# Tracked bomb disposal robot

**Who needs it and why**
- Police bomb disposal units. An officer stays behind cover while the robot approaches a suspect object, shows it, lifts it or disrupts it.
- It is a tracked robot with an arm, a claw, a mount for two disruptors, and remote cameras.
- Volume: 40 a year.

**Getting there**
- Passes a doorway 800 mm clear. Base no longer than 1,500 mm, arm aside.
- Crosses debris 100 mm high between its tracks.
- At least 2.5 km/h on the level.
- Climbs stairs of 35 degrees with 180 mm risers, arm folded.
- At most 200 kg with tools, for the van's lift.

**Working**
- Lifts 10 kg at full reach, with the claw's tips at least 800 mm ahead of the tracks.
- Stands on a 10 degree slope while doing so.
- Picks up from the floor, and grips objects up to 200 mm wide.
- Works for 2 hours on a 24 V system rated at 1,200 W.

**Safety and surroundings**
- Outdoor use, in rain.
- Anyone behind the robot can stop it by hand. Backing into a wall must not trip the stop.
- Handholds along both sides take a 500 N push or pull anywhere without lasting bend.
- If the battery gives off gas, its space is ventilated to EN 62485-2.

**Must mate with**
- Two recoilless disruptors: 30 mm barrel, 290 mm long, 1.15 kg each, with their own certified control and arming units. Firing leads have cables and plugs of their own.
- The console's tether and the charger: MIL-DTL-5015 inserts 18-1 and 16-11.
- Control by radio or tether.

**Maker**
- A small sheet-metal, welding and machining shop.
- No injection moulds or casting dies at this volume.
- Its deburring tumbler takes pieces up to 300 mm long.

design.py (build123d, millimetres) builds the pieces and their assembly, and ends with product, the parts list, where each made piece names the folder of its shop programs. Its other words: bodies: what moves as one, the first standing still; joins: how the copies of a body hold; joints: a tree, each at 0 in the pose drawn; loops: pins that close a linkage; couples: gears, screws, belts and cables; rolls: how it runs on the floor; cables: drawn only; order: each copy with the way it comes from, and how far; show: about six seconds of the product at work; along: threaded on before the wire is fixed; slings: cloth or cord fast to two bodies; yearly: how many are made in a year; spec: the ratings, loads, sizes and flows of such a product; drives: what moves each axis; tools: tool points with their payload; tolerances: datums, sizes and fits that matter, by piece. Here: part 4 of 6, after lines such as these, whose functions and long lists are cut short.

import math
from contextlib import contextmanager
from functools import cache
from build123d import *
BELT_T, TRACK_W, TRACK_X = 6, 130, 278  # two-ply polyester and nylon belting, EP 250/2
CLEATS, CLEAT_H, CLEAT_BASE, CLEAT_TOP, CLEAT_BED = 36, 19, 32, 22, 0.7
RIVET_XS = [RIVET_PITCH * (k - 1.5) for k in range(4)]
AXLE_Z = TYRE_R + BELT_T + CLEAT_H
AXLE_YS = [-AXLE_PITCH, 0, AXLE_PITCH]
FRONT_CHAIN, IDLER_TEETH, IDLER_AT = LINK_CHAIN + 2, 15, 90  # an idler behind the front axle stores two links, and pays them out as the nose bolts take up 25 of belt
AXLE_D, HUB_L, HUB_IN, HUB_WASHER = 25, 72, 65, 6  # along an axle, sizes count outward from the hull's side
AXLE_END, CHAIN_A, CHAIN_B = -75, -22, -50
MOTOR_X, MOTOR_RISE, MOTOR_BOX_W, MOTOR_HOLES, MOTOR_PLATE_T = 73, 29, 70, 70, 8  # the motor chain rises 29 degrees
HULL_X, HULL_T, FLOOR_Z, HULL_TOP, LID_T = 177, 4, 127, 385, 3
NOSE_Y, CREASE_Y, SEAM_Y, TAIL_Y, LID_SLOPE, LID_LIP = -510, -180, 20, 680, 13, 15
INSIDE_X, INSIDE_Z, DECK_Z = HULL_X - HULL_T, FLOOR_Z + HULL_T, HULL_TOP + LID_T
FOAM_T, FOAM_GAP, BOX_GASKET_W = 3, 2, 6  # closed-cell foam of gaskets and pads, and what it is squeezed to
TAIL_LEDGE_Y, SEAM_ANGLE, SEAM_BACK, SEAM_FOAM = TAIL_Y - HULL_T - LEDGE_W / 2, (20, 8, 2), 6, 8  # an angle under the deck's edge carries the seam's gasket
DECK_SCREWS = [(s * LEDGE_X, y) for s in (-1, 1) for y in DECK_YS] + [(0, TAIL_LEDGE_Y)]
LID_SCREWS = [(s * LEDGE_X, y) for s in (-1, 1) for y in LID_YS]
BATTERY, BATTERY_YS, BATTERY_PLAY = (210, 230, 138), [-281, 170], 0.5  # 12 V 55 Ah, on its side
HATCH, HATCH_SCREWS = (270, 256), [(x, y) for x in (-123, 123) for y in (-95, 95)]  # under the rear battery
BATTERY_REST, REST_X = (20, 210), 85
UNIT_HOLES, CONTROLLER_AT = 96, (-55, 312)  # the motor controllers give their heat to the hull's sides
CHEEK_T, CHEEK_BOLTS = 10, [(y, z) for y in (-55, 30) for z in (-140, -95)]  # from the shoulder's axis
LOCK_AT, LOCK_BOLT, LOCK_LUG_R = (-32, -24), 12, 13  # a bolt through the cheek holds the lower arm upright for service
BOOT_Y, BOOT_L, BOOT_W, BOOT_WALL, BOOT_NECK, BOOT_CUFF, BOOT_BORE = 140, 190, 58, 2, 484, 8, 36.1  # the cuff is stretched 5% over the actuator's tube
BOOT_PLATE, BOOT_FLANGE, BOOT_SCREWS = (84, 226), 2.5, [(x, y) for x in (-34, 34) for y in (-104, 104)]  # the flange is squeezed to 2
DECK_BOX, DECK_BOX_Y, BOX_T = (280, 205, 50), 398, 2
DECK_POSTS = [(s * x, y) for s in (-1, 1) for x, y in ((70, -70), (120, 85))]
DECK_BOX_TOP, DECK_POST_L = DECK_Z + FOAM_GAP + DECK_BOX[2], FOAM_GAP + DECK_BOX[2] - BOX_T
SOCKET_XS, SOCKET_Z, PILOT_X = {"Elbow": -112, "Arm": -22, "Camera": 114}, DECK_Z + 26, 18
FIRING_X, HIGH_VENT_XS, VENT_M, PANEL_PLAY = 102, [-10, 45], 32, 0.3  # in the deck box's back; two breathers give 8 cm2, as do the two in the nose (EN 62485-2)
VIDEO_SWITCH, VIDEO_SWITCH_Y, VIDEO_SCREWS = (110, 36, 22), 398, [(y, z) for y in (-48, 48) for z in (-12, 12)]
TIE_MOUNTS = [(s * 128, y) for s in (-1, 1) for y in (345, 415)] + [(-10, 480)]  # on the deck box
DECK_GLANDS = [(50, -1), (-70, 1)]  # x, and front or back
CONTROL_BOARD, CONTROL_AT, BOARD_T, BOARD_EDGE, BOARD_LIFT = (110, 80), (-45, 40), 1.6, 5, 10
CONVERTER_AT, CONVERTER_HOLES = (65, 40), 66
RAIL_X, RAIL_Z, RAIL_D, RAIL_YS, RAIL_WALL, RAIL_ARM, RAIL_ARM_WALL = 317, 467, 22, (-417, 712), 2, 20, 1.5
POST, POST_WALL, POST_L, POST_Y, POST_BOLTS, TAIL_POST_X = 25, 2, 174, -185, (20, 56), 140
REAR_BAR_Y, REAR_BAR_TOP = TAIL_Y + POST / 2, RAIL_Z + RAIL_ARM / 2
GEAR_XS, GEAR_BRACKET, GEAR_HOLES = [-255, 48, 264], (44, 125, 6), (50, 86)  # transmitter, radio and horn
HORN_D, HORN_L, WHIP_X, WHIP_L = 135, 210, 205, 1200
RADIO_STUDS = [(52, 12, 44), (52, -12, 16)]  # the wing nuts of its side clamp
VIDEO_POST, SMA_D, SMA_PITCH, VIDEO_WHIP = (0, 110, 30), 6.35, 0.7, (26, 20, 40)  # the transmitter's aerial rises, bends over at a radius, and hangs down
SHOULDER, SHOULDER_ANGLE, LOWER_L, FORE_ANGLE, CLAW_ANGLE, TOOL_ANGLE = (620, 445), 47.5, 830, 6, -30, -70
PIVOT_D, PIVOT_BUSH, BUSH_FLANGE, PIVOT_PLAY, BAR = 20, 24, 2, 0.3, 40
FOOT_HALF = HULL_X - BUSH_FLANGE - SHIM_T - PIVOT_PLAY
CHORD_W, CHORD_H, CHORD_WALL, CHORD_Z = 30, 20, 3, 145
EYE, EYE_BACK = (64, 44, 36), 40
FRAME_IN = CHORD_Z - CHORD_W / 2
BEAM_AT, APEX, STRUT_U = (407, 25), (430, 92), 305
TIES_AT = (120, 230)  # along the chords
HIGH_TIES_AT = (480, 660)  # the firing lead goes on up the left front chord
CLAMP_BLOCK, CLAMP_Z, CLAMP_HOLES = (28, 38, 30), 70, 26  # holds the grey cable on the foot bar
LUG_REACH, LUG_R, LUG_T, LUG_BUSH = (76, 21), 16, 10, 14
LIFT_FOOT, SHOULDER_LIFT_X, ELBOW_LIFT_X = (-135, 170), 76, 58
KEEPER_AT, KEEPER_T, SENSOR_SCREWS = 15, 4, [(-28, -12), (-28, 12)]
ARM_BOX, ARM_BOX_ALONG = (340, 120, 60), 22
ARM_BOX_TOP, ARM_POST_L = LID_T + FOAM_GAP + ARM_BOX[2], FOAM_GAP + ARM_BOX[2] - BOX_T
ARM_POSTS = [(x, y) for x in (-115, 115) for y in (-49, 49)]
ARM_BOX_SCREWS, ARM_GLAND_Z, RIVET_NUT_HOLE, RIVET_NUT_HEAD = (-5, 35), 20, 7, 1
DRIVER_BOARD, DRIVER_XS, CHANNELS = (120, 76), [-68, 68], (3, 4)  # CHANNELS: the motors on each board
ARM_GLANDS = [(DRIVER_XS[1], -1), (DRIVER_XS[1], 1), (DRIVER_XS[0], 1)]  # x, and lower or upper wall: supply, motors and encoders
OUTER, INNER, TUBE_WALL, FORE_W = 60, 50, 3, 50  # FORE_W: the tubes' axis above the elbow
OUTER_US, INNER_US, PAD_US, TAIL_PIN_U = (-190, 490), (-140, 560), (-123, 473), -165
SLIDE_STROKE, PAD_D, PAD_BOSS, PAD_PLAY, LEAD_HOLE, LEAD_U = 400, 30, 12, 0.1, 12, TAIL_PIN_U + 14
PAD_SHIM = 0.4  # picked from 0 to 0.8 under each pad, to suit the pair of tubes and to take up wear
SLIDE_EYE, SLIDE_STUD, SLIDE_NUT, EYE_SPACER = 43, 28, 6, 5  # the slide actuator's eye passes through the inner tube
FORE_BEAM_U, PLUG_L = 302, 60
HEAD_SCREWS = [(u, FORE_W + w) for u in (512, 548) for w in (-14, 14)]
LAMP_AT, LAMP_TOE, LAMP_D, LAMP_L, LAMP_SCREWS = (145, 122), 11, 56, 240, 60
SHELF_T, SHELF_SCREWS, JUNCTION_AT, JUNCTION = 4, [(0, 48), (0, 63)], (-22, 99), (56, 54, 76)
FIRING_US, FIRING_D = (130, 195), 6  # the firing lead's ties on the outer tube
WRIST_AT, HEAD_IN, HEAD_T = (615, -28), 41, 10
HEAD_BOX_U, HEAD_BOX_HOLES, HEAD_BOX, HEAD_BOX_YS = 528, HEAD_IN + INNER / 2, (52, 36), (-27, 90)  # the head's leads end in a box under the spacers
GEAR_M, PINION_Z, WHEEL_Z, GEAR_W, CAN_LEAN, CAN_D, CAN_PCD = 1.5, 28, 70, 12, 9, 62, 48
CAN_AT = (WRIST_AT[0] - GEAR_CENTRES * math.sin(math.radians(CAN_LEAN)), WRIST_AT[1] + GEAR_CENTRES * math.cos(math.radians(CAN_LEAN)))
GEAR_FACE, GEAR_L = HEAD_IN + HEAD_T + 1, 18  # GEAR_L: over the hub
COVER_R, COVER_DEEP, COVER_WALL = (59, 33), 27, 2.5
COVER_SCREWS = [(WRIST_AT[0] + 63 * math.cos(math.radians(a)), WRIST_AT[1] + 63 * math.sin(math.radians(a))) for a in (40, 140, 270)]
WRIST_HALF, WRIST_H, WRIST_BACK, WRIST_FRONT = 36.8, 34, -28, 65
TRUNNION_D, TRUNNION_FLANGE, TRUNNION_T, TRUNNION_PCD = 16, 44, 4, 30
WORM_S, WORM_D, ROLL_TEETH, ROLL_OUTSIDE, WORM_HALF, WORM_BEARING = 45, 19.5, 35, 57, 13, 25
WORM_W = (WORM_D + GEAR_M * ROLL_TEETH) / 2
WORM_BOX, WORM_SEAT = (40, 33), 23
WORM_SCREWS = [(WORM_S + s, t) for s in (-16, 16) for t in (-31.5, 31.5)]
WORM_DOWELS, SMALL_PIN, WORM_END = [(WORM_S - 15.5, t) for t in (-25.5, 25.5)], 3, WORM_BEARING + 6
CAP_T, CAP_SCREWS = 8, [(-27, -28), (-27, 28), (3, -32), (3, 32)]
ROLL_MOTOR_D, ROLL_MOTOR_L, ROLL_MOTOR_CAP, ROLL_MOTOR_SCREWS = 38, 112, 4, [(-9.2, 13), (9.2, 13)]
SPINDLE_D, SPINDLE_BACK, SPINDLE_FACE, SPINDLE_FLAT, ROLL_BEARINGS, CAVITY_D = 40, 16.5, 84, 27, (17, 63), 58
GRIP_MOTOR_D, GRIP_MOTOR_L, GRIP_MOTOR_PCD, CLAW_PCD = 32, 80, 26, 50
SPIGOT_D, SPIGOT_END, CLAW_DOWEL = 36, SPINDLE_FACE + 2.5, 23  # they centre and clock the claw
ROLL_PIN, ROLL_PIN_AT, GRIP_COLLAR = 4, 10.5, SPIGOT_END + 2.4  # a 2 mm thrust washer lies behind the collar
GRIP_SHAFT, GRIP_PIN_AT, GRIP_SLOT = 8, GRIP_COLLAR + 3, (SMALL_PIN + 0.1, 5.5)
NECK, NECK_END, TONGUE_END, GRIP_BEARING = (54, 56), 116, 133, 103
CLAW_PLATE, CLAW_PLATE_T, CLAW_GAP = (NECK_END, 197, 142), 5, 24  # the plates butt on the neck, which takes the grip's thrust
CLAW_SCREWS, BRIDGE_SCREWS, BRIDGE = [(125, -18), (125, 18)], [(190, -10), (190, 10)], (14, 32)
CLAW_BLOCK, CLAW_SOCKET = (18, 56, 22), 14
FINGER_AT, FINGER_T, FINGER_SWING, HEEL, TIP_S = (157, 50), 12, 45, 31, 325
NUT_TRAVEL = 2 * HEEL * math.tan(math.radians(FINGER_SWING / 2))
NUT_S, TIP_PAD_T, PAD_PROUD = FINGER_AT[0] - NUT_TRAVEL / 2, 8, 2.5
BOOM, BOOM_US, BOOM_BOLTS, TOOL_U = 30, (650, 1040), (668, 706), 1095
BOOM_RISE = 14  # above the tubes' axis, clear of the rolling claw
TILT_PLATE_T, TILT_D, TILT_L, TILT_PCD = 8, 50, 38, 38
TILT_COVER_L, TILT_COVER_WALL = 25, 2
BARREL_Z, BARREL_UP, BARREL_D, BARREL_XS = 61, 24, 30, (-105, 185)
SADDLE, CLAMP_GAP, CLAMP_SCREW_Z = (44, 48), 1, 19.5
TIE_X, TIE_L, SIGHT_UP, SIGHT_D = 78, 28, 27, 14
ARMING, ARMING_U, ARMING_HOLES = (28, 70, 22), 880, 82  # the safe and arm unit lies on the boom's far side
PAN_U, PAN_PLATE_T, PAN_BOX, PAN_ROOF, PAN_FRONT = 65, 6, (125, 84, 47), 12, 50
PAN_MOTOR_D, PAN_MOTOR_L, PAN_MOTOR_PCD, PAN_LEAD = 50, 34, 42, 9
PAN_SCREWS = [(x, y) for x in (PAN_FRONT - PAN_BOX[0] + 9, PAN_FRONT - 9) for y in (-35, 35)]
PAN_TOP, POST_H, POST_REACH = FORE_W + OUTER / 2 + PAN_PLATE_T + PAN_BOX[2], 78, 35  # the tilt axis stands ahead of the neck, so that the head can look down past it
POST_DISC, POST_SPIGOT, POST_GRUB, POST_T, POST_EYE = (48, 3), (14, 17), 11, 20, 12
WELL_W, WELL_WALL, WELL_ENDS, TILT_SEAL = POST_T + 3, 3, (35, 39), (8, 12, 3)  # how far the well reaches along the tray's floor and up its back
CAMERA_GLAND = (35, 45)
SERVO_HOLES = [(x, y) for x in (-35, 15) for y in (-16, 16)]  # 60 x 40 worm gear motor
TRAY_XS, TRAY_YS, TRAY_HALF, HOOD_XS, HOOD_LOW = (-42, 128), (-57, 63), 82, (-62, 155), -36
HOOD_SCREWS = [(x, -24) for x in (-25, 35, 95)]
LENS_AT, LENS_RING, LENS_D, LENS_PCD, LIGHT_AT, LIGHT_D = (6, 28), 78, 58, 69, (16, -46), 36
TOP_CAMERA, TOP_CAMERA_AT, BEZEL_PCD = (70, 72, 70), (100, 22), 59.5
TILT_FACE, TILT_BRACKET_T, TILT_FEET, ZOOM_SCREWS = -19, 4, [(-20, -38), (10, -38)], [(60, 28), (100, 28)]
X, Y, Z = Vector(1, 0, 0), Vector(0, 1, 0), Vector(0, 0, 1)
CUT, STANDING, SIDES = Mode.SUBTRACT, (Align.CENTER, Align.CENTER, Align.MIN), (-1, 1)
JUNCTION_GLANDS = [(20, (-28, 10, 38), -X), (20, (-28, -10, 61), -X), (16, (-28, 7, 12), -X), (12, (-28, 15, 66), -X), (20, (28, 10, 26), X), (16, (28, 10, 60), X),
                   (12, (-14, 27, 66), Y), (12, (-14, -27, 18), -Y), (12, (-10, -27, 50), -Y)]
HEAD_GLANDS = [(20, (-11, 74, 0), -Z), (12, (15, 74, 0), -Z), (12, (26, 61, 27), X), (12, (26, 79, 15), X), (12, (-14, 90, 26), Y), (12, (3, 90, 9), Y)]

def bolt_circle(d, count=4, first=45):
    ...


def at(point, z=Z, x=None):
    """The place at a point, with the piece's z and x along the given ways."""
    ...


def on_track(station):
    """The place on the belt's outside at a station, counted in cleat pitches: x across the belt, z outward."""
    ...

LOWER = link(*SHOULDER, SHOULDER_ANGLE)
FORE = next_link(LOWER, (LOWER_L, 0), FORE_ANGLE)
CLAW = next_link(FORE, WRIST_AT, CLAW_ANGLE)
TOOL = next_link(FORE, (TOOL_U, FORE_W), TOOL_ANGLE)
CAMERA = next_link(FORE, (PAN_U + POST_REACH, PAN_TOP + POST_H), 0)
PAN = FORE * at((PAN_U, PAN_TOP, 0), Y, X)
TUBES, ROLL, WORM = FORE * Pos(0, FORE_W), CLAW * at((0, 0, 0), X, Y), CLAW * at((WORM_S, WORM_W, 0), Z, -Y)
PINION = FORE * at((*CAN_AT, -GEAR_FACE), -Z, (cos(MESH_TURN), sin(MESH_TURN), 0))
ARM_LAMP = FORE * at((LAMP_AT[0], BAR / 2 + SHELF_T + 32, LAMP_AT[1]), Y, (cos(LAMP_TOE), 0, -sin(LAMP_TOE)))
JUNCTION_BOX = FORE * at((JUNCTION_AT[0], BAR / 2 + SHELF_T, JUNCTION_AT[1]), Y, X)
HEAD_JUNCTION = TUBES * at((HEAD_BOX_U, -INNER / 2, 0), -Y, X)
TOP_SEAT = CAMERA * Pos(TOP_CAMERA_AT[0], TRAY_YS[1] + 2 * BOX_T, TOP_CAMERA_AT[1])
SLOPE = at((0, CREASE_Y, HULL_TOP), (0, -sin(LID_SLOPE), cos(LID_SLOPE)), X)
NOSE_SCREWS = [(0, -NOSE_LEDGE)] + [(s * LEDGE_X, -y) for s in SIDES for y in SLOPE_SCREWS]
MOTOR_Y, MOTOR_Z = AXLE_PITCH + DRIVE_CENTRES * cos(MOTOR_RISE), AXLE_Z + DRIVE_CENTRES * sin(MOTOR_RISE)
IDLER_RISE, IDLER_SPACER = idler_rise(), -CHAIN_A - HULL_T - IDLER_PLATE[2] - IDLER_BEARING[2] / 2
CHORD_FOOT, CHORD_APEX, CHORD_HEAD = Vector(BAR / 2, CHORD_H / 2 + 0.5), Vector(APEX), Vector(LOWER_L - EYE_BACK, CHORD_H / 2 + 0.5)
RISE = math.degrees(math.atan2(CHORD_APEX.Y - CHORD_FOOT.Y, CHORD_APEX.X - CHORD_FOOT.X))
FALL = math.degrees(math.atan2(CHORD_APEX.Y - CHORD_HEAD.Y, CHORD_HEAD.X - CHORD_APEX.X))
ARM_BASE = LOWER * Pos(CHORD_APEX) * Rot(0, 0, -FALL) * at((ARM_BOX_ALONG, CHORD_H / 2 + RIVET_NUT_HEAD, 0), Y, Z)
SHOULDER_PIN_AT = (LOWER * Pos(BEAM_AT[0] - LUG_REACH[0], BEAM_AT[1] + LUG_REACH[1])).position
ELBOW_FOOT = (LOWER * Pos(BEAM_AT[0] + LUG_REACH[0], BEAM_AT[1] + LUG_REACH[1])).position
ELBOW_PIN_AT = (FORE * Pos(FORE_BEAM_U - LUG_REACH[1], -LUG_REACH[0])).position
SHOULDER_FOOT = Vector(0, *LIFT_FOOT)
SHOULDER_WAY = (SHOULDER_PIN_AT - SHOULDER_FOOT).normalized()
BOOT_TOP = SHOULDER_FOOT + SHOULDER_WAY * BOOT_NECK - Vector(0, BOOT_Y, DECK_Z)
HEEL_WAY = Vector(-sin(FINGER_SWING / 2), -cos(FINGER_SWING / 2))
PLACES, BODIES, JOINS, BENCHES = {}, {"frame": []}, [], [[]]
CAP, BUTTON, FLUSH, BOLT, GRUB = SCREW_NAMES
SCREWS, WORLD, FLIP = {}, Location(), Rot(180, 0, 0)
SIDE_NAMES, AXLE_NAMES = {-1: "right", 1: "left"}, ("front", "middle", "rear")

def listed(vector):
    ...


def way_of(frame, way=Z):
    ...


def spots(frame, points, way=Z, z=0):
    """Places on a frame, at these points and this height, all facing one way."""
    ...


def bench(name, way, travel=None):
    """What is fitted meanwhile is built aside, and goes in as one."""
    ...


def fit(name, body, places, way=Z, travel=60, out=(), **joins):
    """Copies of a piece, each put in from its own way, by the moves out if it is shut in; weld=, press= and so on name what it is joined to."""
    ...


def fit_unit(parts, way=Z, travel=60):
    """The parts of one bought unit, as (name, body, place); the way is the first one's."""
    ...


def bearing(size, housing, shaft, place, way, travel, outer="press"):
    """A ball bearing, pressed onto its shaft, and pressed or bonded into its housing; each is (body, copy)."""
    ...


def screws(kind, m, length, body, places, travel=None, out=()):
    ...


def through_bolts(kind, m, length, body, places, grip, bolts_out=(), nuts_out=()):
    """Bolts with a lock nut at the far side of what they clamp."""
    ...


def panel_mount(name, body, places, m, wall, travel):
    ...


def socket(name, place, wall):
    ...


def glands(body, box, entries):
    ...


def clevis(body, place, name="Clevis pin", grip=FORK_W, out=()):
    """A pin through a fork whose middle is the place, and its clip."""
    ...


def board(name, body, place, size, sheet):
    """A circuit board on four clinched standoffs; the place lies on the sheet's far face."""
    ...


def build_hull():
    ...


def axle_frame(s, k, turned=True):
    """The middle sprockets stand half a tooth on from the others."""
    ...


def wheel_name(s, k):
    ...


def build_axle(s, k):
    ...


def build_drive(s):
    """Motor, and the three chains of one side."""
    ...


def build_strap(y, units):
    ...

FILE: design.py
def build_hatch():
    """The rear battery goes in and out from below, with the tracks on planks and the arm as it stands; its two leads are unbolted under the front lid."""
    floor = Pos(0, BATTERY_YS[1], FLOOR_Z)
    with bench("rear battery", -Z, 150):
        hatch = fit("Hatch", "frame", floor * Pos(0, 0, -HULL_T))
        fit("Battery rest", "frame", [floor * Pos(s * REST_X, 0) for s in SIDES], weld=hatch)
        fit("Battery", "frame", floor * Pos(0, 0, HULL_T))
    screws(BUTTON, 6, 16, "frame", spots(floor, HATCH_SCREWS, -Z, -HULL_T))


def build_controllers():
    for s, name in zip(SIDES, ("Lift controller", "Drive controller")):
        wall = at((s * INSIDE_X, *CONTROLLER_AT), -s * X, Z)
        fit(name, "frame", wall, Z, 30, [Z * 200])
        through_bolts(BUTTON, 4, 16, "frame", spots(wall, [(0, a * UNIT_HOLES / 2) for a in SIDES], -Z, -HULL_T), HULL_T + 3, nuts_out=[-s * X * 50, Z * 200])


def lift_actuator(joint, s, foot, eye, motor_side, way, travel):
    """One of a joint's two actuators, pinned at its foot."""
    along, name = (eye - foot).normalized(), joint.capitalize()
    housing = at(foot, along, (X * motor_side).cross(along))
    body = f"{SIDE_NAMES[s]} {joint} actuator"
    fit_unit([(f"{name} actuator", body, housing), (f"{name} actuator motor", body, housing * at((0, 25, 78), Y)), (f"{name} actuator rod", body + " rod", housing * Pos(0, 0, (eye - foot).length))], way, travel)


def build_deck():
    """The front lid uncovers the front battery, contactor, controllers and fuses. The deck comes off only to change a drive: the lock bolt holds the arm
    upright, the shoulder actuators are unpinned and swung forward, and the deck slides out from under the foot bar and off along them."""
    fit("Deck gasket", "frame", Pos(0, 0, HULL_TOP - FOAM_GAP), [Z * 20, -Y * 95, SHOULDER_WAY * 900], glue=["Deck ledge-1", "Deck ledge-2", "Tail ledge-1"])
    fit("Slope gasket", "frame", SLOPE * Pos(0, 0, -FOAM_GAP), Z, 120, glue=["Slope ledge-1", "Slope ledge-2", "Nose ledge-1"])
    with bench("deck", [Z * 12, -Y * 95, SHOULDER_WAY * 900]):
        deck = fit("Deck", "frame", Pos(0, 0, HULL_TOP))
        seam = at((0, SEAM_Y + SEAM_BACK, HULL_TOP - SEAM_ANGLE[1]), Z, -X)
        fit("Seam gasket", "frame", seam, Y, 30, glue=fit("Seam angle", "frame", seam, -Z, weld=deck))
        under = Pos(0, DECK_BOX_Y, HULL_TOP)
        board("Control board", "frame", under * Pos(*CONTROL_AT), CONTROL_BOARD, deck)
        feet = [(CONVERTER_AT[0], CONVERTER_AT[1] + s * CONVERTER_HOLES / 2) for s in SIDES]
        boots = [(s * SHOULDER_LIFT_X + x, BOOT_Y - DECK_BOX_Y + y) for s in SIDES for x, y in BOOT_SCREWS]
        fit("Clinch nut M4", "frame", spots(under, feet + boots, -Z), Z, 20, press=deck)
        fit("Converter", "frame", under * Pos(*CONVERTER_AT, LID_T))
        screws(BUTTON, 4, 8, "frame", spots(under, feet, Z, LID_T + 3))
        fit("Deck box standoff", "frame", spots(under, DECK_POSTS, Z, LID_T))
        screws(BUTTON, 4, 10, "frame", spots(under, DECK_POSTS, -Z))
        fit("Deck box gasket", "frame", under * Pos(0, 0, LID_T), Z, 80, glue=deck)
    screws(BUTTON, 5, 12, "frame", spots(WORLD, DECK_SCREWS, Z, DECK_Z))
    for s in SIDES:
        seat, actuator = Pos(s * SHOULDER_LIFT_X, BOOT_Y, DECK_Z), f"{SIDE_NAMES[s]} shoulder actuator"
        with bench(SIDE_NAMES[s] + " boot", SHOULDER_WAY, 600):
            boot = fit("Boot", actuator, seat)
            fit("Boot plate", "frame", seat * Pos(0, 0, BOOT_WALL), Z, 160)
        screws(BUTTON, 4, 10, "frame", spots(seat, BOOT_SCREWS, Z, BOOT_WALL + BOX_T))
        fit("Boot tie", actuator, seat * at(BOOT_TOP + SHOULDER_WAY * 2, SHOULDER_WAY, -s * X), "tied", tie=boot)
    front, back = [DECK_BOX_Y + s * DECK_BOX[1] / 2 for s in SIDES]
    sockets = {name: at((x, front, SOCKET_Z), -Y, X) for name, x in SOCKET_XS.items()} | {"Firing": at((FIRING_X, back, SOCKET_Z), Y, X)}
    with bench("deck box", [Z * 60, Y * 190 + Z * 45 - X * 8, Z * 450]):
        fit("Deck box", "frame", at((0, DECK_BOX_Y, DECK_BOX_TOP), -Z, X))
        for name, place in sockets.items():
            socket(name, place, BOX_T)
        panel_mount("Breather", "frame", [at((x, back, SOCKET_Z), Y, Z) for x in HIGH_VENT_XS], VENT_M, BOX_T, 20)
        panel_mount("Cable gland", "frame", [at((x, DECK_BOX_Y + s * DECK_BOX[1] / 2, SOCKET_Z), s * Y) for x, s in DECK_GLANDS], 16, BOX_T, 20)
        panel_mount("Pilot lamp", "frame", [at((PILOT_X, front, SOCKET_Z), -Y)], 12, BOX_T, 30)
        wall = at((DECK_BOX[0] / 2 - BOX_T, VIDEO_SWITCH_Y, SOCKET_Z), -X, Y)
        fit("Video switch", "frame", wall, Y)
        screws(BUTTON, 3, 8, "frame", spots(wall, VIDEO_SCREWS, -Z, -BOX_T))
    screws(BUTTON, 4, 8, "frame", spots(Pos(0, DECK_BOX_Y, DECK_BOX_TOP), DECK_POSTS), out=[Y * 140, Z * 400])
    fit("Tie mount", "frame", [Pos(*p, DECK_BOX_TOP) for p in TIE_MOUNTS], glue="Deck box-1")
    for name, place in sockets.items():
        fit(f"{name} plug", "frame", place, Z, 20)
    fit("Front lid", "frame", WORLD, Z, 120)
    screws(BUTTON, 5, 12, "frame", spots(WORLD, LID_SCREWS, Z, DECK_Z))
    screws(BUTTON, 5, 12, "frame", spots(SLOPE, NOSE_SCREWS, Z, LID_T))


def rail_post(place, way, to):
    post = fit("Rail post", "frame", place, way, weld=to)
    fit("Post sleeve", "frame", [place * Pos(x, 0, POST / 2) for x in POST_BOLTS], Z, 30, weld=post)
    return post


def build_rails():
    front = [at((s * (HULL_X + POST / 2), POST_Y, REAR_BAR_TOP - POST_L), s * X, Z) for s in SIDES]
    tail = [at((s * TAIL_POST_X, REAR_BAR_Y, REAR_BAR_TOP - RAIL_ARM - POST_L), Y, Z) for s in SIDES]
    with bench("rails", Z, 500):
        bar = fit("Rear bar", "frame", Pos(0, REAR_BAR_Y, RAIL_Z))
        for place in tail:
            rail_post(place, -X, bar)
        for s, place in zip(SIDES, front):
            rail = fit("Rail", "frame", at((s * RAIL_X, 0, RAIL_Z), Z, Y), -s * Y, weld=bar)
            arm = fit("Rail arm", "frame", at((0, POST_Y, RAIL_Z), Z, s * X), -X, weld=rail)
            post = rail_post(place, -Z, arm)
            fit("Post plug", "frame", place * at((POST_L, 0, 0), X, Y), press=post)
            fit("Rail plug", "frame", [at((s * RAIL_X, y, RAIL_Z), end * Y) for y, end in zip(RAIL_YS, SIDES)], press=rail)
    through_bolts(BOLT, 8, 40, "frame", [post * Pos(x, 0, POST / 2) for post in front + tail for x in POST_BOLTS], POST + HULL_T)


def build_deck_gear():
    for name, x in zip(("Video transmitter", "Radio", "Horn"), GEAR_XS):
        seat = at((x, REAR_BAR_Y - RAIL_ARM / 2, RAIL_Z), -Y, X)
        fit("Gear bracket", "frame", seat, Y, 120)
        through_bolts(CAP, 5, 16, "frame", spots(seat, [(s * 12, 0) for s in SIDES], -Z, -RAIL_ARM_WALL), RAIL_ARM_WALL + GEAR_BRACKET[2], [Y * RAIL_ARM])
        fit(name, "frame", seat * Pos(0, sum(GEAR_HOLES) / 2, GEAR_BRACKET[2]), Y, 200)
        screws(BUTTON, 5, 12, "frame", spots(seat, [(0, y) for y in GEAR_HOLES], -Z))
    fit("Wing nut", "frame", [PLACES["Radio"][0] * at(stud, X, Y) for stud in RADIO_STUDS], Z, 30)
    fit("Video aerial", "frame", PLACES["Video transmitter"][0] * at(VIDEO_POST, Y, -X), Z, 30)
    foot = Pos(WHIP_X, REAR_BAR_Y, REAR_BAR_TOP)
    fit("Whip sleeve", "frame", foot, Z, 30)
    fit("Whip aerial", "frame", foot)
    fit("Lock nut M8", "frame", foot * Pos(0, 0, -RAIL_ARM) * FLIP, Z, 20)


TYRES, BELTS = {}, {}


def build_track(s):
    for k in range(3):
        wheel, hub = wheel_name(s, k), axle_frame(s, k) * Pos(0, 0, HUB_IN + HUB_L / 2)
        TYRES[wheel] = fit_unit([("Rim", wheel, hub), ("Tyre", wheel, hub)], Z, 160)[1]
        fit("Hub washer", wheel, hub * Pos(0, 0, HUB_L / 2))
        fit("Lock nut M16", wheel, hub * Pos(0, 0, HUB_L / 2 + HUB_WASHER))
    middle = Pos(s * TRACK_X, 0, AXLE_Z)
    guides = fit("Track guide", "frame", [middle * on_track(k) * Pos(0, 0, -BELT_T) for k in range(CLEATS)], Z, 100)
    BELTS[s] = fit("Track belt", "frame", middle, "wound")
    rivets = fit("Rivet", "frame", [middle * on_track(k) * Pos(x, 0, 0) for k in range(CLEATS) for x in RIVET_XS], Z, 20, stake=BELTS[s])
    JOINS.extend([rivet, guides[k // len(RIVET_XS)], "stake"] for k, rivet in enumerate(rivets))  # set with a blind riveter
    fit("Cleat", "frame", [middle * on_track(k + 0.5) for k in range(CLEATS)], glue=BELTS[s])


def lug(body, place, beam):
    fit("Lug bush", body, place * Pos(*LUG_REACH), Z, 20, press=fit("Actuator lug", body, place, X + Y, weld=beam))


def build_lower_arm():
    arm = "lower arm"
    with bench(arm, Z, 700):
        bar = fit("Foot bar", arm, LOWER)
        fit("Lock lug", arm, LOWER * Pos(0, 0, FOOT_HALF - LUG_T), -X - Y, weld=bar)
        for s in SIDES:
            side = LOWER * Pos(0, 0, s * CHORD_Z)
            front = fit("Front chord", arm, side * Pos(CHORD_FOOT.X, -CHORD_H / 2), X, weld=bar)
            long = fit("Long strut", arm, side * at((BEAM_AT[0], 0, 0), Z, Y), X, weld=front)
            short = fit("Short strut", arm, side * at((STRUT_U, 0, 0), Z, Y), X, weld=front)
            lower = fit("Lower chord", arm, side * Pos(CHORD_FOOT) * Rot(0, 0, RISE), s * Z, weld=[bar, long, short])
            upper = fit("Upper chord", arm, side * Pos(CHORD_APEX) * Rot(0, 0, -FALL), s * Z, weld=lower)
            fit("Rivet nut", arm, spots(ARM_BASE, [(s * CHORD_Z, y) for y in ARM_BOX_SCREWS], Z, -RIVET_NUT_HEAD), Z, 20, stake=upper)  # set with a blind riveter
            tied = [(lower, Pos(CHORD_FOOT) * Rot(0, 0, RISE), TIES_AT), (upper, Pos(CHORD_APEX) * Rot(0, 0, -FALL), TIES_AT[1:]),
                    (front, Pos(CHORD_FOOT.X, -CHORD_H / 2) * Rot(0, 0, 180), [-u for u in TIES_AT + HIGH_TIES_AT * (s < 0)])]
            for chord, start, stations in tied:
                fit("Cable tie", arm, [side * start * at((u, 0, 0), s * Z, s * X) for u in stations], "tied", tie=chord)
            eye = fit("Elbow eye", arm, LOWER * at((LOWER_L, 0, s * (FRAME_IN + EYE[2] / 2)), s * Z, X), X, weld=[front, upper])
            fit("Pivot bush", arm, LOWER * at((LOWER_L, 0, s * FRAME_IN), -s * Z), Z, 30, press=eye)
            fit("Pivot bush", arm, LOWER * at((0, 0, s * FOOT_HALF), s * Z), Z, 30, press=bar)
        beam = fit("Cross beam", arm, LOWER * at((*BEAM_AT, 0), X, Z), Z, 80, weld=["Long strut-1", "Long strut-2"])
        for s in SIDES:
            lug(arm, LOWER * at((*BEAM_AT, s * ELBOW_LIFT_X - LUG_T / 2), Z, X), beam)
            lug(arm, LOWER * at((*BEAM_AT, s * SHOULDER_LIFT_X + LUG_T / 2), -Z, -X), beam)
        clamp = LOWER * at((BAR / 2, 0, CLAMP_Z), X, Y)
        fit("Cable clamp", arm, clamp)
        screws(BUTTON, 5, 35, arm, spots(clamp, [(s * CLAMP_HOLES / 2, 0) for s in SIDES], Z, CLAMP_BLOCK[0]))
    axis = at((0, *SHOULDER), X, Y)
    fit("Shoulder shim", "frame", [at((s * HULL_X, *SHOULDER), -s * X, Z) for s in SIDES], X, 80)
    fit("Shoulder pin", "frame", axis, Z, 420)
    screws(BOLT, LOCK_BOLT, 25, "frame", axis * Pos(*LOCK_AT, HULL_X + CHEEK_T))  # the lock bolt is kept in the cheek that has no lug
    keeper = axis * Pos(0, -KEEPER_AT, HULL_X + CHEEK_T)
    fit("Keeper", "frame", keeper, -Y, 20)
    screws(CAP, 5, 12, "frame", spots(keeper, [(s * 10, 0) for s in SIDES], Z, KEEPER_T))
    for s in SIDES:
        clevis(f"{SIDE_NAMES[s]} shoulder actuator rod", at(SHOULDER_PIN_AT + X * s * SHOULDER_LIFT_X, -s * X, Y))
    for s in SIDES:
        foot = ELBOW_FOOT + X * s * ELBOW_LIFT_X
        lift_actuator("elbow", s, foot, ELBOW_PIN_AT + X * s * ELBOW_LIFT_X, 1, Z, 200)
        clevis(f"{SIDE_NAMES[s]} elbow actuator", at(foot, -s * X, Z))
    with bench("driver boards", way_of(ARM_BASE), 100):
        base = fit("Arm box base", arm, ARM_BASE)
        for x in DRIVER_XS:
            board("Driver board", arm, ARM_BASE * Pos(x, 0), DRIVER_BOARD, base)
        fit("Arm box standoff", arm, spots(ARM_BASE, ARM_POSTS, Z, LID_T))
        screws(BUTTON, 4, 10, arm, spots(ARM_BASE, ARM_POSTS, -Z))
        fit("Arm box gasket", arm, ARM_BASE * Pos(0, 0, LID_T), Z, 80, glue=base)
    screws(BUTTON, 5, 16, arm, spots(ARM_BASE, [(s * CHORD_Z, y) for s in SIDES for y in ARM_BOX_SCREWS], Z, LID_T))
    with bench("arm box", way_of(ARM_BASE), 100):
        fit("Arm box", arm, ARM_BASE * at((0, 0, ARM_BOX_TOP), -Z, X))
        panel_mount("Large gland", arm, [ARM_BASE * at((x, s * ARM_BOX[1] / 2, ARM_BOX_TOP - ARM_GLAND_Z), s * Y, X) for x, s in ARM_GLANDS], 20, BOX_T, 20)
    screws(BUTTON, 4, 8, arm, spots(ARM_BASE, ARM_POSTS, Z, ARM_BOX_TOP))


def build_forearm():
    fore, ways = "forearm", (Y, -Y, Z, -Z)
    bar = fit("Elbow bar", fore, FORE)
    tube = fit("Outer tube", fore, TUBES, Y, weld=bar)
    beam = fit("Fore beam", fore, FORE * at((FORE_BEAM_U, 0, 0), X, Z), Y, weld=tube)
    for s in SIDES:
        fit("Beam gusset", fore, FORE * at((FORE_BEAM_U, 0, s * OUTER / 2), s * Z, s * X), weld=[tube, beam])
        lug(fore, FORE * at((FORE_BEAM_U, 0, s * ELBOW_LIFT_X + LUG_T / 2), -Z, -Y), beam)
    fit("Pan plate", fore, PAN * Pos(0, 0, -PAN_BOX[2] - PAN_PLATE_T), weld=tube)
    seats = [TUBES * at(X * PAD_US[1] + way * (OUTER / 2 - TUBE_WALL), -way, X) for way in ways]
    fit("Pad shim", fore, seats, [Z * 5, X * 60])
    fit("Slide pad", fore, [seat * Pos(0, 0, PAD_SHIM) for seat in seats], [Z * 5, X * 60], press=tube)
    fit("Scraper", fore, TUBES * at((OUTER_US[1], 0, 0), X, Y), glue=tube)
    with bench("slide", way_of(FORE, -X), 800):
        inner = fit("Inner tube", "slide", TUBES)
        seats = [TUBES * at(X * PAD_US[0] + way * INNER / 2, way, X) for way in ways]
        fit("Pad shim", "slide", seats)
        fit("Slide pad", "slide", [seat * Pos(0, 0, PAD_SHIM) for seat in seats], press=inner)
    tail = TUBES * at((TAIL_PIN_U, 0, 0), X, Y)
    with bench("slide actuator", way_of(FORE, X), 800):  # the plug is screwed on, set square to the eye and locked, before both go in
        fit_unit([("Slide actuator", fore, tail), ("Slide actuator rod", "slide", tail)])
        fit("Thin nut M12", "slide", TUBES * at((INNER_US[1] - PLUG_L - SLIDE_NUT, 0, 0), X, Y))
        fit("Tube plug", "slide", TUBES, X, 80)
    fit("Eye spacer", fore, [TUBES * at((TAIL_PIN_U, 0, s * SLIDE_EYE / 2), s * Z, X) for s in SIDES], -X)
    clevis(fore, TUBES * Pos(TAIL_PIN_U, 0), "Tail pin", OUTER)
    fit("Lead grommet", fore, TUBES * at((LEAD_U, OUTER / 2, 0), Y), Z, 12)
    fit("Tube cap", fore, TUBES * at((OUTER_US[0], 0, 0), -X, Y), press=tube)
    fit("Tie mount", fore, [TUBES * at((u, 0, -OUTER / 2), -Z, Y) for u in FIRING_US], glue=tube)
    shelf = FORE * at((0, BAR / 2 + SHELF_T, 0), -Y, X)
    with bench("lamp", way_of(FORE, Z), 200):
        fit("Lamp shelf", fore, shelf)
        fit("Arm lamp", fore, ARM_LAMP)
        screws(BUTTON, 5, 12, fore, spots(ARM_LAMP, [(s * LAMP_SCREWS / 2, 0) for s in SIDES], -Z, -32 - SHELF_T))
        fit("Junction box", fore, JUNCTION_BOX)
        glands(fore, JUNCTION_BOX, JUNCTION_GLANDS)
        screws(BUTTON, 4, 10, fore, spots(JUNCTION_BOX, [(-16, s * 16) for s in SIDES], -Z, -SHELF_T))
    screws(CAP, 5, 12, fore, spots(shelf, SHELF_SCREWS, -Z))

def build_roll():
    """The wrist body, with spindle, worm and their motors."""
    body = fit("Wrist body", "wrist", CLAW)
    for s, name in zip(SIDES, ("Keyed trunnion", "Plain trunnion")):
        face = CLAW * at((0, 0, s * WRIST_HALF), s * Z, X)
        fit(name, "wrist", face)
        screws(FLUSH, 5, 12, "wrist", spots(face, bolt_circle(TRUNNION_PCD)))
        fit("Wrist shim", "wrist", face)
    with bench("roll spindle", way_of(ROLL), 120):
        spindle = fit("Roll spindle", "claw", ROLL)
        with bench("roll cap", way_of(ROLL, -Z), 70):
            cap = fit("Roll cap", "wrist", ROLL * Pos(0, 0, WRIST_FRONT))
            bearing("6808", ("wrist", cap), ("claw", spindle), ROLL * Pos(0, 0, ROLL_BEARINGS[1]), -Z, 20)
        fit("Spindle circlip", "claw", ROLL * Pos(0, 0, ROLL_BEARINGS[1] - 1.75), -Z, 50, snap=spindle)
        wheel = fit("Roll wheel", "claw", ROLL * Pos(0, 0, WORM_S), -Z)
        fit("Roll pin", "claw", [ROLL * at((s * (GRIP_MOTOR_D / 2 + 0.6), 0, WORM_S + ROLL_PIN_AT), s * X) for s in SIDES], Z, 20, press=wheel)
        bearing("6808", ("wrist", body), ("claw", spindle), ROLL * Pos(0, 0, ROLL_BEARINGS[0]), -Z, 30)
        face = ROLL * Pos(0, 0, GRIP_MOTOR_L)
        motor, _ = fit_unit([("Grip motor", "claw", face), ("Grip motor shaft", "grip screw", face)], -Z, 100)
        screws(FLUSH, 3, 12, "claw", spots(ROLL, bolt_circle(GRIP_MOTOR_PCD, 4, 0), Z, SPIGOT_END))
        fit("Roll pin", "claw", ROLL * Pos(CLAW_DOWEL, 0, SPINDLE_FACE - 5), Z, 20, press=spindle)
    screws(FLUSH, 4, 16, "wrist", spots(ROLL, CAP_SCREWS, Z, WRIST_FRONT + CAP_T))
    back = ROLL * Pos(0, 0, WRIST_BACK)
    JOINS.append([fit_unit([("Slip ring", "wrist", back), ("Slip ring rotor", "claw", back)], -Z)[1], motor, "press"])  # pushed into the motor's end, and turned by it and its two leads
    screws(BUTTON, 3, 8, "wrist", spots(back, [(0, s * 17) for s in SIDES], -Z, -2.5))
    fit("Housing dowel", "wrist", spots(CLAW, [(s, WORM_SEAT - 4, t) for s, t in WORM_DOWELS], Y), Z, 30, press=body)
    with bench("worm drive", way_of(CLAW, Y), 60):
        housing = fit("Worm housing", "wrist", CLAW * Pos(WORM_S, WORM_W))
        with bench("worm", way_of(WORM), 90):
            worm = fit("Worm", "worm", WORM)
            for s in SIDES:
                bearing("7901", ("wrist", housing), ("worm", worm), WORM * at((0, 0, s * WORM_BEARING), s * Z), Z, 20)
        face = CLAW * at((WORM_S, WORM_W, WRIST_HALF), -Z, -X)
        fit_unit([("Roll motor", "wrist", face), ("Roll motor cap", "wrist", face), ("Roll motor shaft", "worm", WORM * at((0, 0, WRIST_HALF), -Z, X))], -Z)
        screws(CAP, 4, 80, "wrist", spots(CLAW * Pos(WORM_S, WORM_W), ROLL_MOTOR_SCREWS, -Z, 2.2 - WRIST_HALF))
        screws(GRUB, 4, 5, "worm", WORM * at((8.5, 0, WORM_BEARING - 3.5), X))
    screws(CAP, 4, 40, "wrist", spots(CLAW, [(s, WORM_SEAT + WORM_BOX[1], t) for s, t in WORM_SCREWS], Y))


def build_claw():
    fit("Grip washer", "claw", ROLL * Pos(0, 0, SPIGOT_END), Z, 20)
    fit("Grip pin", "grip screw", ROLL * at((-8, 0, GRIP_PIN_AT), X), Z, 30, press="Grip motor shaft-1")
    screw = fit("Grip screw", "grip screw", ROLL)
    with bench("claw neck", way_of(ROLL), 130):
        neck = fit("Claw neck", "claw", CLAW)
        bearing("7201", ("claw", neck), ("grip screw", screw), ROLL * Pos(0, 0, GRIP_BEARING), -Z, 40)
    screws(CAP, 6, 35, "claw", spots(ROLL, bolt_circle(CLAW_PCD), Z, NECK_END - 6.5))
    flat = CLAW * at((0, 0, 0), Y, X)
    nut = fit("Grip nut", "grip nut", flat * Pos(NUT_S, 0), X, 80)
    fit("Claw bridge", "claw", flat, X, 30)
    for s in SIDES:
        body, pivot = SIDE_NAMES[-s] + " finger", CLAW * at((FINGER_AT[0], 0, s * FINGER_AT[1]), -s * Y, X)
        with bench(body, way_of(pivot, Y), 80):
            finger = fit("Finger", body, pivot)
            fit("Finger bush", body, [pivot * at((0, 0, a * FINGER_T / 2), a * Z) for a in SIDES], press=finger)
            for a, z in zip(SIDES, (-FINGER_T / 2 - TIP_PAD_T, FINGER_T / 2)):
                fit("Tip pad", body, pivot * Pos(0, 0, z), a * Z, glue=finger)
        fit("Heel pin", "grip nut", flat * Pos(NUT_S, -s * (FINGER_AT[1] - HEEL), -11), press=nut)
    for s in SIDES:
        face = CLAW * at((0, s * CLAW_GAP / 2, 0), s * Y, X)
        fit("Claw plate", "claw", face)
        if s > 0:
            fit("Claw block", "claw", face * Pos(0, 0, CLAW_PLATE_T))
        screws(BUTTON, 5, 35 if s > 0 else 12, "claw", spots(face, CLAW_SCREWS, Z, CLAW_PLATE_T + (CLAW_BLOCK[2] if s > 0 else 0)))
        screws(FLUSH, 4, 12, "claw", spots(face, BRIDGE_SCREWS, Z, CLAW_PLATE_T))
    for s in SIDES:
        clevis("claw", flat * Pos(FINGER_AT[0], s * FINGER_AT[1]))


def cheek(name, s):
    fit("Head spacer", "slide", FORE * Pos(0, 0, s * (HEAD_IN + INNER / 2) / 2 - (HEAD_IN - INNER / 2) / 2), s * Z)
    with bench(name.lower(), way_of(FORE, s * Z), 140):
        plate = fit(name, "slide", FORE * Pos(0, 0, s * (HEAD_IN + HEAD_T / 2) - HEAD_T / 2))
        fit("Wrist bush", "slide", FORE * at((*WRIST_AT, s * HEAD_IN), -s * Z), press=plate)
        if s < 0:
            fit_unit([("Pitch motor", "slide", FORE * at((*CAN_AT, -HEAD_IN), -Z, X)), ("Pitch motor shaft", "pitch pinion", PINION * Pos(0, 0, HEAD_IN - GEAR_FACE))], -Z)
            screws(FLUSH, 4, 16, "slide", spots(FORE * Pos(*CAN_AT), bolt_circle(CAN_PCD), -Z, -HEAD_IN - HEAD_T))
    screws(CAP, 6, 40, "slide", spots(FORE, HEAD_SCREWS, s * Z, s * (HEAD_IN + HEAD_T)))


def build_head():
    cheek("Far cheek", -1)
    with bench("wrist", way_of(FORE), 200):
        build_roll()
        build_claw()
    cheek("Near cheek", 1)
    fit("Motor tie", "slide", FORE * at((*CAN_AT, 0), Z, Y), "tied", tie="Pitch motor-1")
    wheel = CLAW * at((0, 0, -GEAR_FACE), -Z, X)
    fit("Thrust washer", "wrist", wheel * Pos(0, 0, -1))
    for gear, body, place, key, floor, shaft in (("Pitch wheel", "wrist", wheel, "Wheel key", 5, "Keyed trunnion-1"), ("Pitch pinion", "pitch pinion", PINION, "Pinion key", 3.5, "Pitch motor shaft-1")):
        fit(key, body, place * at((floor, 0, GEAR_L / 2), X, Z), Z, 12, press=shaft)
        fit(gear, body, place)
        fit("Penny washer", body, place * Pos(0, 0, GEAR_L))
        screws(BUTTON, 5, 10, body, place * Pos(0, 0, GEAR_L + 1.2))
    fit("Gear cover", "slide", FORE * Pos(0, 0, -HEAD_IN - HEAD_T), -Z)
    screws(CAP, 4, 35, "slide", spots(FORE, COVER_SCREWS, -Z, -HEAD_IN - HEAD_T - COVER_DEEP))
    fit("Tie mount", "slide", TUBES * at((INNER_US[1] - PLUG_L / 2, 0, -HEAD_IN - HEAD_T), -Z, Y), glue="Far cheek-1")
    with bench("head junction box", way_of(HEAD_JUNCTION), 80):
        fit("Head junction box", "slide", HEAD_JUNCTION)
        glands("slide", HEAD_JUNCTION, HEAD_GLANDS)
    screws(BUTTON, 4, 10, "slide", spots(HEAD_JUNCTION, [(0, s * HEAD_BOX_HOLES / 2) for s in SIDES], Z, 3), 50)


def build_tools():
    tilt, raised = TUBES * Pos(TOOL_U, 0, BOOM - HEAD_IN), TUBES * Pos(0, BOOM_RISE)
    with bench("tool boom", way_of(FORE, Y), 300):
        boom = fit("Boom", "slide", raised * Pos(0, 0, BOOM / 2 - HEAD_IN))
        fit("Boom sleeve", "slide", [raised * Pos(u, 0, BOOM - HEAD_IN) for u in BOOM_BOLTS], Z, 35, weld=boom)
        fit("Tilt plate", "slide", tilt, weld=boom)
        side = raised * at((ARMING_U, 0, -HEAD_IN), -Z, Y)
        fit("Arming unit", "slide", side)
        through_bolts(CAP, 4, 40, "slide", spots(side, [(0, s * ARMING_HOLES / 2) for s in SIDES], Z, 3), BOOM + 3)
        fit_unit([("Tilt actuator", "slide", tilt * Pos(0, 0, TILT_PLATE_T)), ("Tilt shaft", "tools", TOOL)], Z, 130)
        fit("Tilt cover", "slide", tilt * FLIP, Z, 100)
        screws(CAP, 4, 16, "slide", spots(tilt, bolt_circle(TILT_PCD), -Z, -TILT_COVER_WALL), 50)
        for s in SIDES:
            fit("Tool saddle", "tools", TOOL * Pos(0, 0, s * BARREL_Z), s * Z)
            screws(GRUB, 6, 10, "tools", TOOL * at((0, -15, s * BARREL_Z), -Y))
            barrel = TOOL * Pos(0, BARREL_UP, s * BARREL_Z)
            fit("Tool cap", "tools", barrel, Y, clamp=fit("Disruptor", "tools", barrel * at((0, 0, 0), X, Y), X))
            screws(CAP, 5, 30, "tools", spots(barrel, [(a * 13, 21, b * CLAMP_SCREW_Z) for a in SIDES for b in SIDES], Y))
        tie = TOOL * Pos(TIE_X, BARREL_UP)
        with bench("tie bar", way_of(TOOL, -Y), 80):
            fit("Tie bar", "tools", tie)
            fit("Aiming camera", "tools", tie * Pos(0, -CLAMP_GAP / 2), Y)
            screws(CAP, 4, 25, "tools", spots(tie, [(0, -21, s * 9) for s in SIDES], -Y))
        for s in SIDES:
            barrel = tie * Pos(0, 0, s * BARREL_Z)
            with bench(SIDE_NAMES[-s] + " sight", way_of(TOOL, Y), 60):
                fit("Sight cap", "tools", barrel)
                fit("Laser sight", "tools", barrel * at((0, SIGHT_UP, 0), X, Y), -Z)
                screws(GRUB, 4, 5, "tools", barrel * at((0, SIGHT_UP + SIGHT_D / 2 + 5, 0), Y))
            screws(CAP, 5, 25, "tools", spots(barrel, [(0, 16, b * CLAMP_SCREW_Z) for b in SIDES], Y))
    through_bolts(CAP, 6, 50, "slide", spots(raised, [(u, 0) for u in BOOM_BOLTS], -Z, -HEAD_IN - HEAD_T), HEAD_T + BOOM)


def build_camera():
    post, low = PAN * Rot(0, 0, 180), TRAY_YS[0]
    with bench("pan box", way_of(PAN), 80):
        box = fit("Pan box", "forearm", PAN)
        fit_unit([("Pan motor", "forearm", PAN * Pos(0, 0, -PAN_ROOF)), ("Pan motor shaft", "camera post", post * Pos(0, 0, -PAN_ROOF))], -Z, 80)
        screws(FLUSH, 3, 20, "forearm", spots(PAN, bolt_circle(PAN_MOTOR_PCD)))
        fit("Lead grommet", "forearm", PAN * at((PAN_FRONT - PAN_BOX[0], 0, PAN_LEAD - PAN_BOX[2]), -X), Z, 12)
    screws(CAP, 4, 20, "forearm", spots(PAN, PAN_SCREWS, Z, 14 - PAN_BOX[2]))
    with bench("camera head", way_of(PAN), 80):
        tray, lens = fit("Camera tray", "camera", CAMERA * at((sum(TRAY_XS) / 2, low, 0), Y, X)), CAMERA * at((TRAY_XS[1], *LENS_AT), X, -Z)
        fit("Clinch nut M4", "camera", [p for s in SIDES for p in spots(CAMERA, HOOD_SCREWS, -s * Z, s * (TRAY_HALF - BOX_T))], Z, 20, [way_of(CAMERA, Y) * 120], press=tray)
        fit("Clinch nut M3", "camera", spots(lens, bolt_circle(LENS_PCD, 3, 90), -Z, -BOX_T), Z, 20, [way_of(CAMERA, Y) * 120], press=tray)
        with bench("camera well", way_of(CAMERA, X + Y), 100):
            well = fit("Camera well", "camera", CAMERA, glue=tray)
            fit("Tilt seal", "camera", CAMERA * at((0, 0, -WELL_W / 2), -Z), glue=well)
        panel_mount("Cable gland", "camera", [CAMERA * at((TRAY_XS[0], *CAMERA_GLAND), -X)], 16, BOX_T, 20)
        with bench("camera post", way_of(PAN, -X - Z), 130):
            stub = fit("Camera post", "camera post", post)
            # The bearing is pressed on first, on an anvil under its inner ring; it later slides into the pan box on medium-strength retaining compound
            bearing("6804", ("forearm", box), ("camera post", stub), PAN * Pos(0, 0, -7), -Z, 40, outer="glue")
            fit("Camera arm", "camera post", post, press=stub)
        face = CAMERA * Pos(0, 0, TILT_FACE)
        with bench("tilt motor", [way_of(CAMERA, -Z) * 25, way_of(CAMERA, Y) * 140]):
            fit("Tilt bracket", "camera", face)
            fit_unit([("Camera motor", "camera", face * Rot(0, 0, 180)), ("Camera motor shaft", "camera post", at(face.position, way_of(face), way_of(post, X)))], -Z)
            screws(FLUSH, 4, 12, "camera", spots(face * Rot(0, 0, 180), SERVO_HOLES, Z, TILT_BRACKET_T))
        screws(GRUB, 5, 8, "camera post", post * at((11.5 - POST_REACH, 0, POST_H), X))
        fit("Zoom camera", "camera", CAMERA, Y, 140)
        screws(BUTTON, 4, 6, "camera", spots(CAMERA, [(x, low, t) for x, t in TILT_FEET], -Y))
        screws(BUTTON, 4, 8, "camera", spots(CAMERA, [(x, low, t) for x, t in ZOOM_SCREWS], -Y))
        fit("Head light", "camera", CAMERA * at((TRAY_XS[1], *LIGHT_AT), X))
        fit("Panel nut M32", "camera", CAMERA * at((TRAY_XS[1] - BOX_T, *LIGHT_AT), -X, Y), [Z * 23, X * 80])
        for name, z in (("Lens gasket", 0), ("Lens glass", 0.8), ("Lens ring", 0)):
            fit(name, "camera", lens * Pos(0, 0, z))
        screws(BUTTON, 3, 10, "camera", spots(lens, bolt_circle(LENS_PCD, 3, 90), Z, 6))
    screws(GRUB, 5, 8, "camera post", post * at((11.5, 0, POST_GRUB), X))
    with bench("hood", way_of(CAMERA, Y), 120):
        hood = fit("Camera hood", "camera", CAMERA)
        fit("Hood gasket", "camera", CAMERA * at((sum(TRAY_XS) / 2, TRAY_YS[1] + FOAM_GAP, 0), -Y, X), Z, 120, glue=hood)
        fit_unit([("Top camera", "camera", TOP_SEAT), ("Top camera bezel", "camera", TOP_SEAT * at((TOP_CAMERA[0] / 2, TOP_CAMERA[1] / 2, 0), X, -Z))], Y)
        screws(BUTTON, 4, 8, "camera", spots(TOP_SEAT, [(s * 20, -BOX_T, 0) for s in SIDES], -Y))
    for s in SIDES:
        screws(BUTTON, 4, 6, "camera", spots(CAMERA, HOOD_SCREWS, s * Z, s * (TRAY_HALF + BOX_T)))


def build_elbow():
    with bench("forearm", way_of(FORE, Y), 900):
        build_forearm()
        build_head()
        build_tools()
        build_camera()
    fit("Elbow pin", "forearm", FORE * Rot(0, 0, -90), Z, 360)
    screws(GRUB, 8, 12, "forearm", FORE * at((0, -20.5, 0), -Y))
    face = LOWER * Pos(LOWER_L, 0, FRAME_IN + EYE[2])
    fit_unit([("Angle sensor", "lower arm", face), ("Angle sensor shaft", "forearm", FORE * Pos(0, 0, FRAME_IN + EYE[2]))])
    screws(CAP, 4, 10, "lower arm", spots(face, SENSOR_SCREWS, Z, 3))
    for s in SIDES:
        clevis(f"{SIDE_NAMES[s]} elbow actuator rod", at(ELBOW_PIN_AT + X * s * ELBOW_LIFT_X, s * X, Z))


build_hull()
for side in SIDES:
    for axle_number in range(3):
        build_axle(side, axle_number)
fit("Battery", "frame", Pos(0, BATTERY_YS[0], INSIDE_Z), Z, 300)
build_strap(BATTERY_YS[0], ["Fuse block", "Contactor", "Main fuse"])
build_strap(BATTERY_YS[1], ["Tool controller"])
build_controllers()
for side in SIDES:
    build_drive(side)
    lift_actuator("shoulder", side, SHOULDER_FOOT + X * side * SHOULDER_LIFT_X, SHOULDER_PIN_AT + X * side * SHOULDER_LIFT_X, -side, Z, 600)
    clevis(f"{SIDE_NAMES[side]} shoulder actuator", at(SHOULDER_FOOT + X * side * SHOULDER_LIFT_X, side * X, -Z), out=[Z * 300])
for side in SIDES:
    build_track(side)
build_rails()
build_deck()
build_lower_arm()
build_deck_gear()
build_elbow()
build_hatch()


def hinge(name, on, moves, place, limits=None, **more):
    return {"name": name, "type": "hinge", "on": on, "moves": moves, "at": listed(place.position), "axis": listed(way_of(place)), **({"range": limits} if limits else {}), **more}


def slide(name, on, moves, place, limits, **more):
    return {**hinge(name, on, moves, place, limits, **more), "type": "slide"}


SHOULDER_RANGE, ELBOW_RANGE, WRIST_RANGE = [-33, 52], [-58, 29], [-114, 36]  # the controller slows shoulder and elbow to a stand short of their actuators' end switches; it stops the elbow at 6.5, 35 degrees short of straight, and for driving folds the shoulder only to 35.5
JOINTS = [hinge(wheel_name(s, k), "frame", wheel_name(s, k), at((s * TRACK_X, AXLE_YS[k], AXLE_Z), X)) for s in SIDES for k in range(3)]
JOINTS += [hinge(SIDE_NAMES[s] + " motor", "frame", SIDE_NAMES[s] + " motor", at((s * MOTOR_X, MOTOR_Y, MOTOR_Z), X)) for s in SIDES]
JOINTS += [hinge(SIDE_NAMES[s] + " idler", "frame", SIDE_NAMES[s] + " idler", at((s * (HULL_X + CHAIN_A), AXLE_YS[0] + IDLER_AT, AXLE_Z + IDLER_RISE), X)) for s in SIDES]
JOINTS += [
    hinge("shoulder", "frame", "lower arm", LOWER, SHOULDER_RANGE),
    hinge("elbow", "lower arm", "forearm", FORE, ELBOW_RANGE),
    slide("extension", "forearm", "slide", TUBES * at((0, 0, 0), X), [0, SLIDE_STROKE]),
    hinge("wrist pitch", "slide", "wrist", CLAW, WRIST_RANGE),
    hinge("pitch pinion", "slide", "pitch pinion", FORE * Pos(*CAN_AT, -GEAR_FACE)),
    hinge("claw roll", "wrist", "claw", ROLL),  # endless; only with open fingers near an end of the wrist's range does the controller hold it within 30 degrees of level
    hinge("worm", "wrist", "worm", WORM),
    slide("grip", "claw", "grip nut", ROLL * Pos(0, 0, NUT_S), [0, round(NUT_TRAVEL, 1)]),
    hinge("grip screw", "claw", "grip screw", ROLL * Pos(0, 0, GRIP_BEARING)),
    *[hinge(SIDE_NAMES[-s] + " finger", "claw", SIDE_NAMES[-s] + " finger", CLAW * at((FINGER_AT[0], 0, s * FINGER_AT[1]), -s * Y)) for s in SIDES],
    hinge("tool tilt", "slide", "tools", TOOL, [-14, 106]),
    hinge("camera pan", "forearm", "camera post", PAN, [-178, 178]),
    hinge("camera tilt", "camera post", "camera", CAMERA, [-38, 91]),  # 44 degrees under the forearm's line; below -8 the controller narrows the pan, to 25 either way at the lowest
]
LOOPS = [{"between": [SIDE_NAMES[-s] + " finger", "grip nut"], "type": "slot", "at": listed((CLAW * Pos(NUT_S, 0, s * (FINGER_AT[1] - HEEL))).position), "axis": listed(way_of(CLAW, Y)),
          "along": listed(way_of(CLAW, Vector(HEEL_WAY.X, 0, s * HEEL_WAY.Y)))} for s in SIDES]
for joint, base, lifted, half, foot, eye in (("shoulder", "frame", "lower arm", SHOULDER_LIFT_X, SHOULDER_FOOT, SHOULDER_PIN_AT), ("elbow", "lower arm", "forearm", ELBOW_LIFT_X, ELBOW_FOOT, ELBOW_PIN_AT)):
    for side in SIDES:
        actuator, across = f"{SIDE_NAMES[side]} {joint} actuator", X * side * half
        JOINTS += [hinge(actuator, base, actuator, at(foot + across, X)), slide(actuator + " rod", actuator, actuator + " rod", at(eye + across, eye - foot), None)]
        LOOPS.append({"between": [actuator + " rod", lifted], "at": listed(eye + across), "axis": [1, 0, 0]})


def cable(d, finish, first, last, *runs):
    """first and last are its ways at the two ends; each run is a body, a frame, and the points on that frame at which the cable is held."""
    held = [(body, (frame * Pos(*point)).position) for body, frame, points in runs for point in points]
    legs = [b - a for (_, a), (_, b) in zip(held, held[1:])]
    ways = [way_of(runs[0][1], Vector(first)), *[a * b.length ** 2 + b * a.length ** 2 for a, b in zip(legs, legs[1:])], way_of(runs[-1][1], Vector(last))]
    return {"d": d, "finish": finish, "through": [[body, listed(point), listed(way.normalized())] for (body, point), way in zip(held, ways)]}


# Rails. Single cores of 8 mm are 16 mm2 and of 6 mm 10 mm2; the cores of the other cables are given below.
#   24 V battery, 125 A, 16 mm2: two 12 V 55 Ah batteries in series, each with its minus forward, through the main fuse and the isolator.
#   24 V drives, 120 A peak: behind the contactor, whose coil runs through the stop button and the control board's watchdog switch. The control board caps all motors together at 46 A from the batteries, and halves the drives' limit while the lift runs.
#   24 V lift, 44 A, 57 A peak, 10 mm2: from the contactor through a 60 A fuse to the lift controller.
#   24 V arm, 15 A peak, 2.5 mm2: from the contactor through a 20 A fuse, the middle plug and the grey cable to both driver boards, each with a 10 A fuse.
#   24 V control, 4 A, 0.75 mm2: from the isolator through a 7.5 A fuse to the control board's 5 A fuse: converter and, behind the stop button, contactor coil, drive brakes, tool controller and pilot lamp.
#   24 V charger, 1.5 mm2: its socket lies behind the main fuse and a 15 A fuse.
#   12 V, 4.3 A: the converter, through two 3 A fuses on the control board: radio with horn; video switch with transmitter, cameras, lamps and sights. The boards make their own 5 V.
#   Every branch returns to the fuse block's minus bus; the hull carries no current.
# Drivers and inputs
#   Drive motors (25 A, 60 A peak, 10 mm2): the drive controller's two channels; their spring brakes: the control board's brake switch.
#   Shoulder actuators: lift controller, channel 1. Elbow actuators: channel 2, through the right-hand plug. Each takes 11 A, 14.3 A peak, on a 2.5 mm2 pair of its own; the potentiometers return in the same cables.
#   First driver board: slide (limited to 3.6 A), wrist pitch (2.2 A) and tool tilt (0.47 A), with the brakes of the last two.
#   Second driver board: claw roll (3.6 A), grip (2.2 A), camera pan and camera tilt (0.47 A), with the brakes of roll and pan.
#   Each limit is its motor's peak torque, and a bridge is shut off 0.3 s after its encoder stands. The encoders are absolute, so no axis needs homing after a stop.
#   Motors and brakes (22 cores of 0.5 mm2) and encoders with the elbow's potentiometer (18 of 0.14) run from the arm box to the junction box, thence to slide, pan box and camera head,
#   and through the coiled lead to the head's junction box, where each lead of wrist, claw and boom comes in by a gland and plugs in; the grip's passes the slip ring.
#   Cameras: four pairs, zoom bus and 12 V from the junction box through the left-hand plug to the video switch, which feeds transmitter and tether.
#   Firing: two twisted pairs in a screened lead of their own, from the certified tool controller through the firing plug to the arming unit on the boom. They share no cable, plug or box with any supply.
#   The arming unit keeps both igniters shorted and cut off on both poles until its key is turned and the controller sends its coded arming signal; the stop button takes the controller's supply.
#   Stop button, radio and tether: the control board; the horn: the radio. The tall whip is the radio's aerial, the short one the transmitter's.
RED_WIRE, BLACK_WIRE, GREY_WIRE, FIRING_WIRE = "red rubber", "black rubber", "#6d7076 rubber", "#34363b rubber"
CABLES = [
    # the front battery's minus to the rear battery's plus
    cable(8, RED_WIRE, (1, 0, 2), (-1, 0, -2), ("frame", WORLD, [(97, -376, 251), (122, -345, 290), (124, -250, 292), (126, -163, 293), (120, -55, 290), (126, 120, 292), (122, 235, 291), (97, 265, 251)])),
    # the front battery's plus to the main fuse
    cable(8, RED_WIRE, (1, 0, 2), (0, -1, -2), ("frame", WORLD, [(97, -186, 251), (106, -188, 292), (90, -222, 325), (80, -260, 303)])),
    # main fuse to isolator
    cable(8, RED_WIRE, (1, 1, 0), (-1, 0, 0), ("frame", WORLD, [(97, -305, 290), (124, -255, 306), (126, -163, 318), (118, -55, 322), (136, 120, 335), (146, 287, 315), (142, 420, 340), (138, 530, 352), (118, 608, 318), (62, 632, 260), (11, 632, 250)])),
    # isolator to contactor
    cable(8, RED_WIRE, (0, -1, 0), (0, -1, 0), ("frame", WORLD, [(0, 625, 250), (0, 470, 268), (8, 290, 303), (8, 20, 315), (4, -162, 318), (16, -246, 308)])),
    # contactor to the drive controller
    cable(8, RED_WIRE, (0, 1, 0), (0, 1, 0), ("frame", WORLD, [(34, -246, 306), (64, -206, 300), (115, -197, 300), (146, -167, 313), (146, -97, 322)])),
    # the rear battery's minus to the drive controller
    cable(8, BLACK_WIRE, (1, 0, 1), (0, -1, 0), ("frame", WORLD, [(97, 75, 251), (130, 50, 276), (144, -13, 282)])),
    # minus on to the fuse block's bus
    cable(8, BLACK_WIRE, (0, -1, 0), (-1, -2, 0), ("frame", WORLD, [(146, -97, 296), (144, -163, 296), (112, -208, 278), (10, -212, 284), (-32, -241, 288)])),
    # contactor to the fuse block: lift and arm
    cable(8, RED_WIRE, (-1, 0, 1), (-1, 0, -2), ("frame", WORLD, [(30, -262, 317), (-4, -262, 328), (-40, -262, 307)])),
    # the contactor's live stud to the fuse block: control
    cable(8, RED_WIRE, (-1, 0, 1), (-1, 0, -2), ("frame", WORLD, [(6, -280, 317), (-26, -280, 328), (-60, -280, 307)])),
    # main fuse to the fuse block: charger
    cable(8, RED_WIRE, (-1, 0, 2), (-1, 0, -1), ("frame", WORLD, [(80, -303, 303), (45, -303, 327), (-10, -303, 326), (-45, -303, 307)])),
    # fuse block to the lift controller, plus
    cable(6, RED_WIRE, (-1, 0, 0), (0, 1, 0), ("frame", WORLD, [(-80, -250, 284), (-125, -222, 290), (-143, -163, 291), (-158, -93, 288)])),
    # and minus
    cable(6, BLACK_WIRE, (-1, 0, 0), (0, 1, 0), ("frame", WORLD, [(-80, -262, 284), (-135, -228, 292), (-149, -163, 300), (-158, -93, 300)])),
    # right drive motor
    cable(6, RED_WIRE, (-1, 0, 0), (1, 1, 0), ("frame", WORLD, [(131, -62, 345), (0, -62, 345), (-110, -40, 345), (-130, 60, 320), (-129, 200, 296), (-130, 287, 290), (-135, 350, 302), (-120, 388, 310)])),
    # and its return
    cable(6, BLACK_WIRE, (-1, 0, 0), (1, 1, 0), ("frame", WORLD, [(131, -72, 345), (0, -72, 345), (-118, -46, 345), (-137, 60, 320), (-137, 200, 296), (-139, 287, 290), (-142, 355, 302), (-120, 402, 310)])),
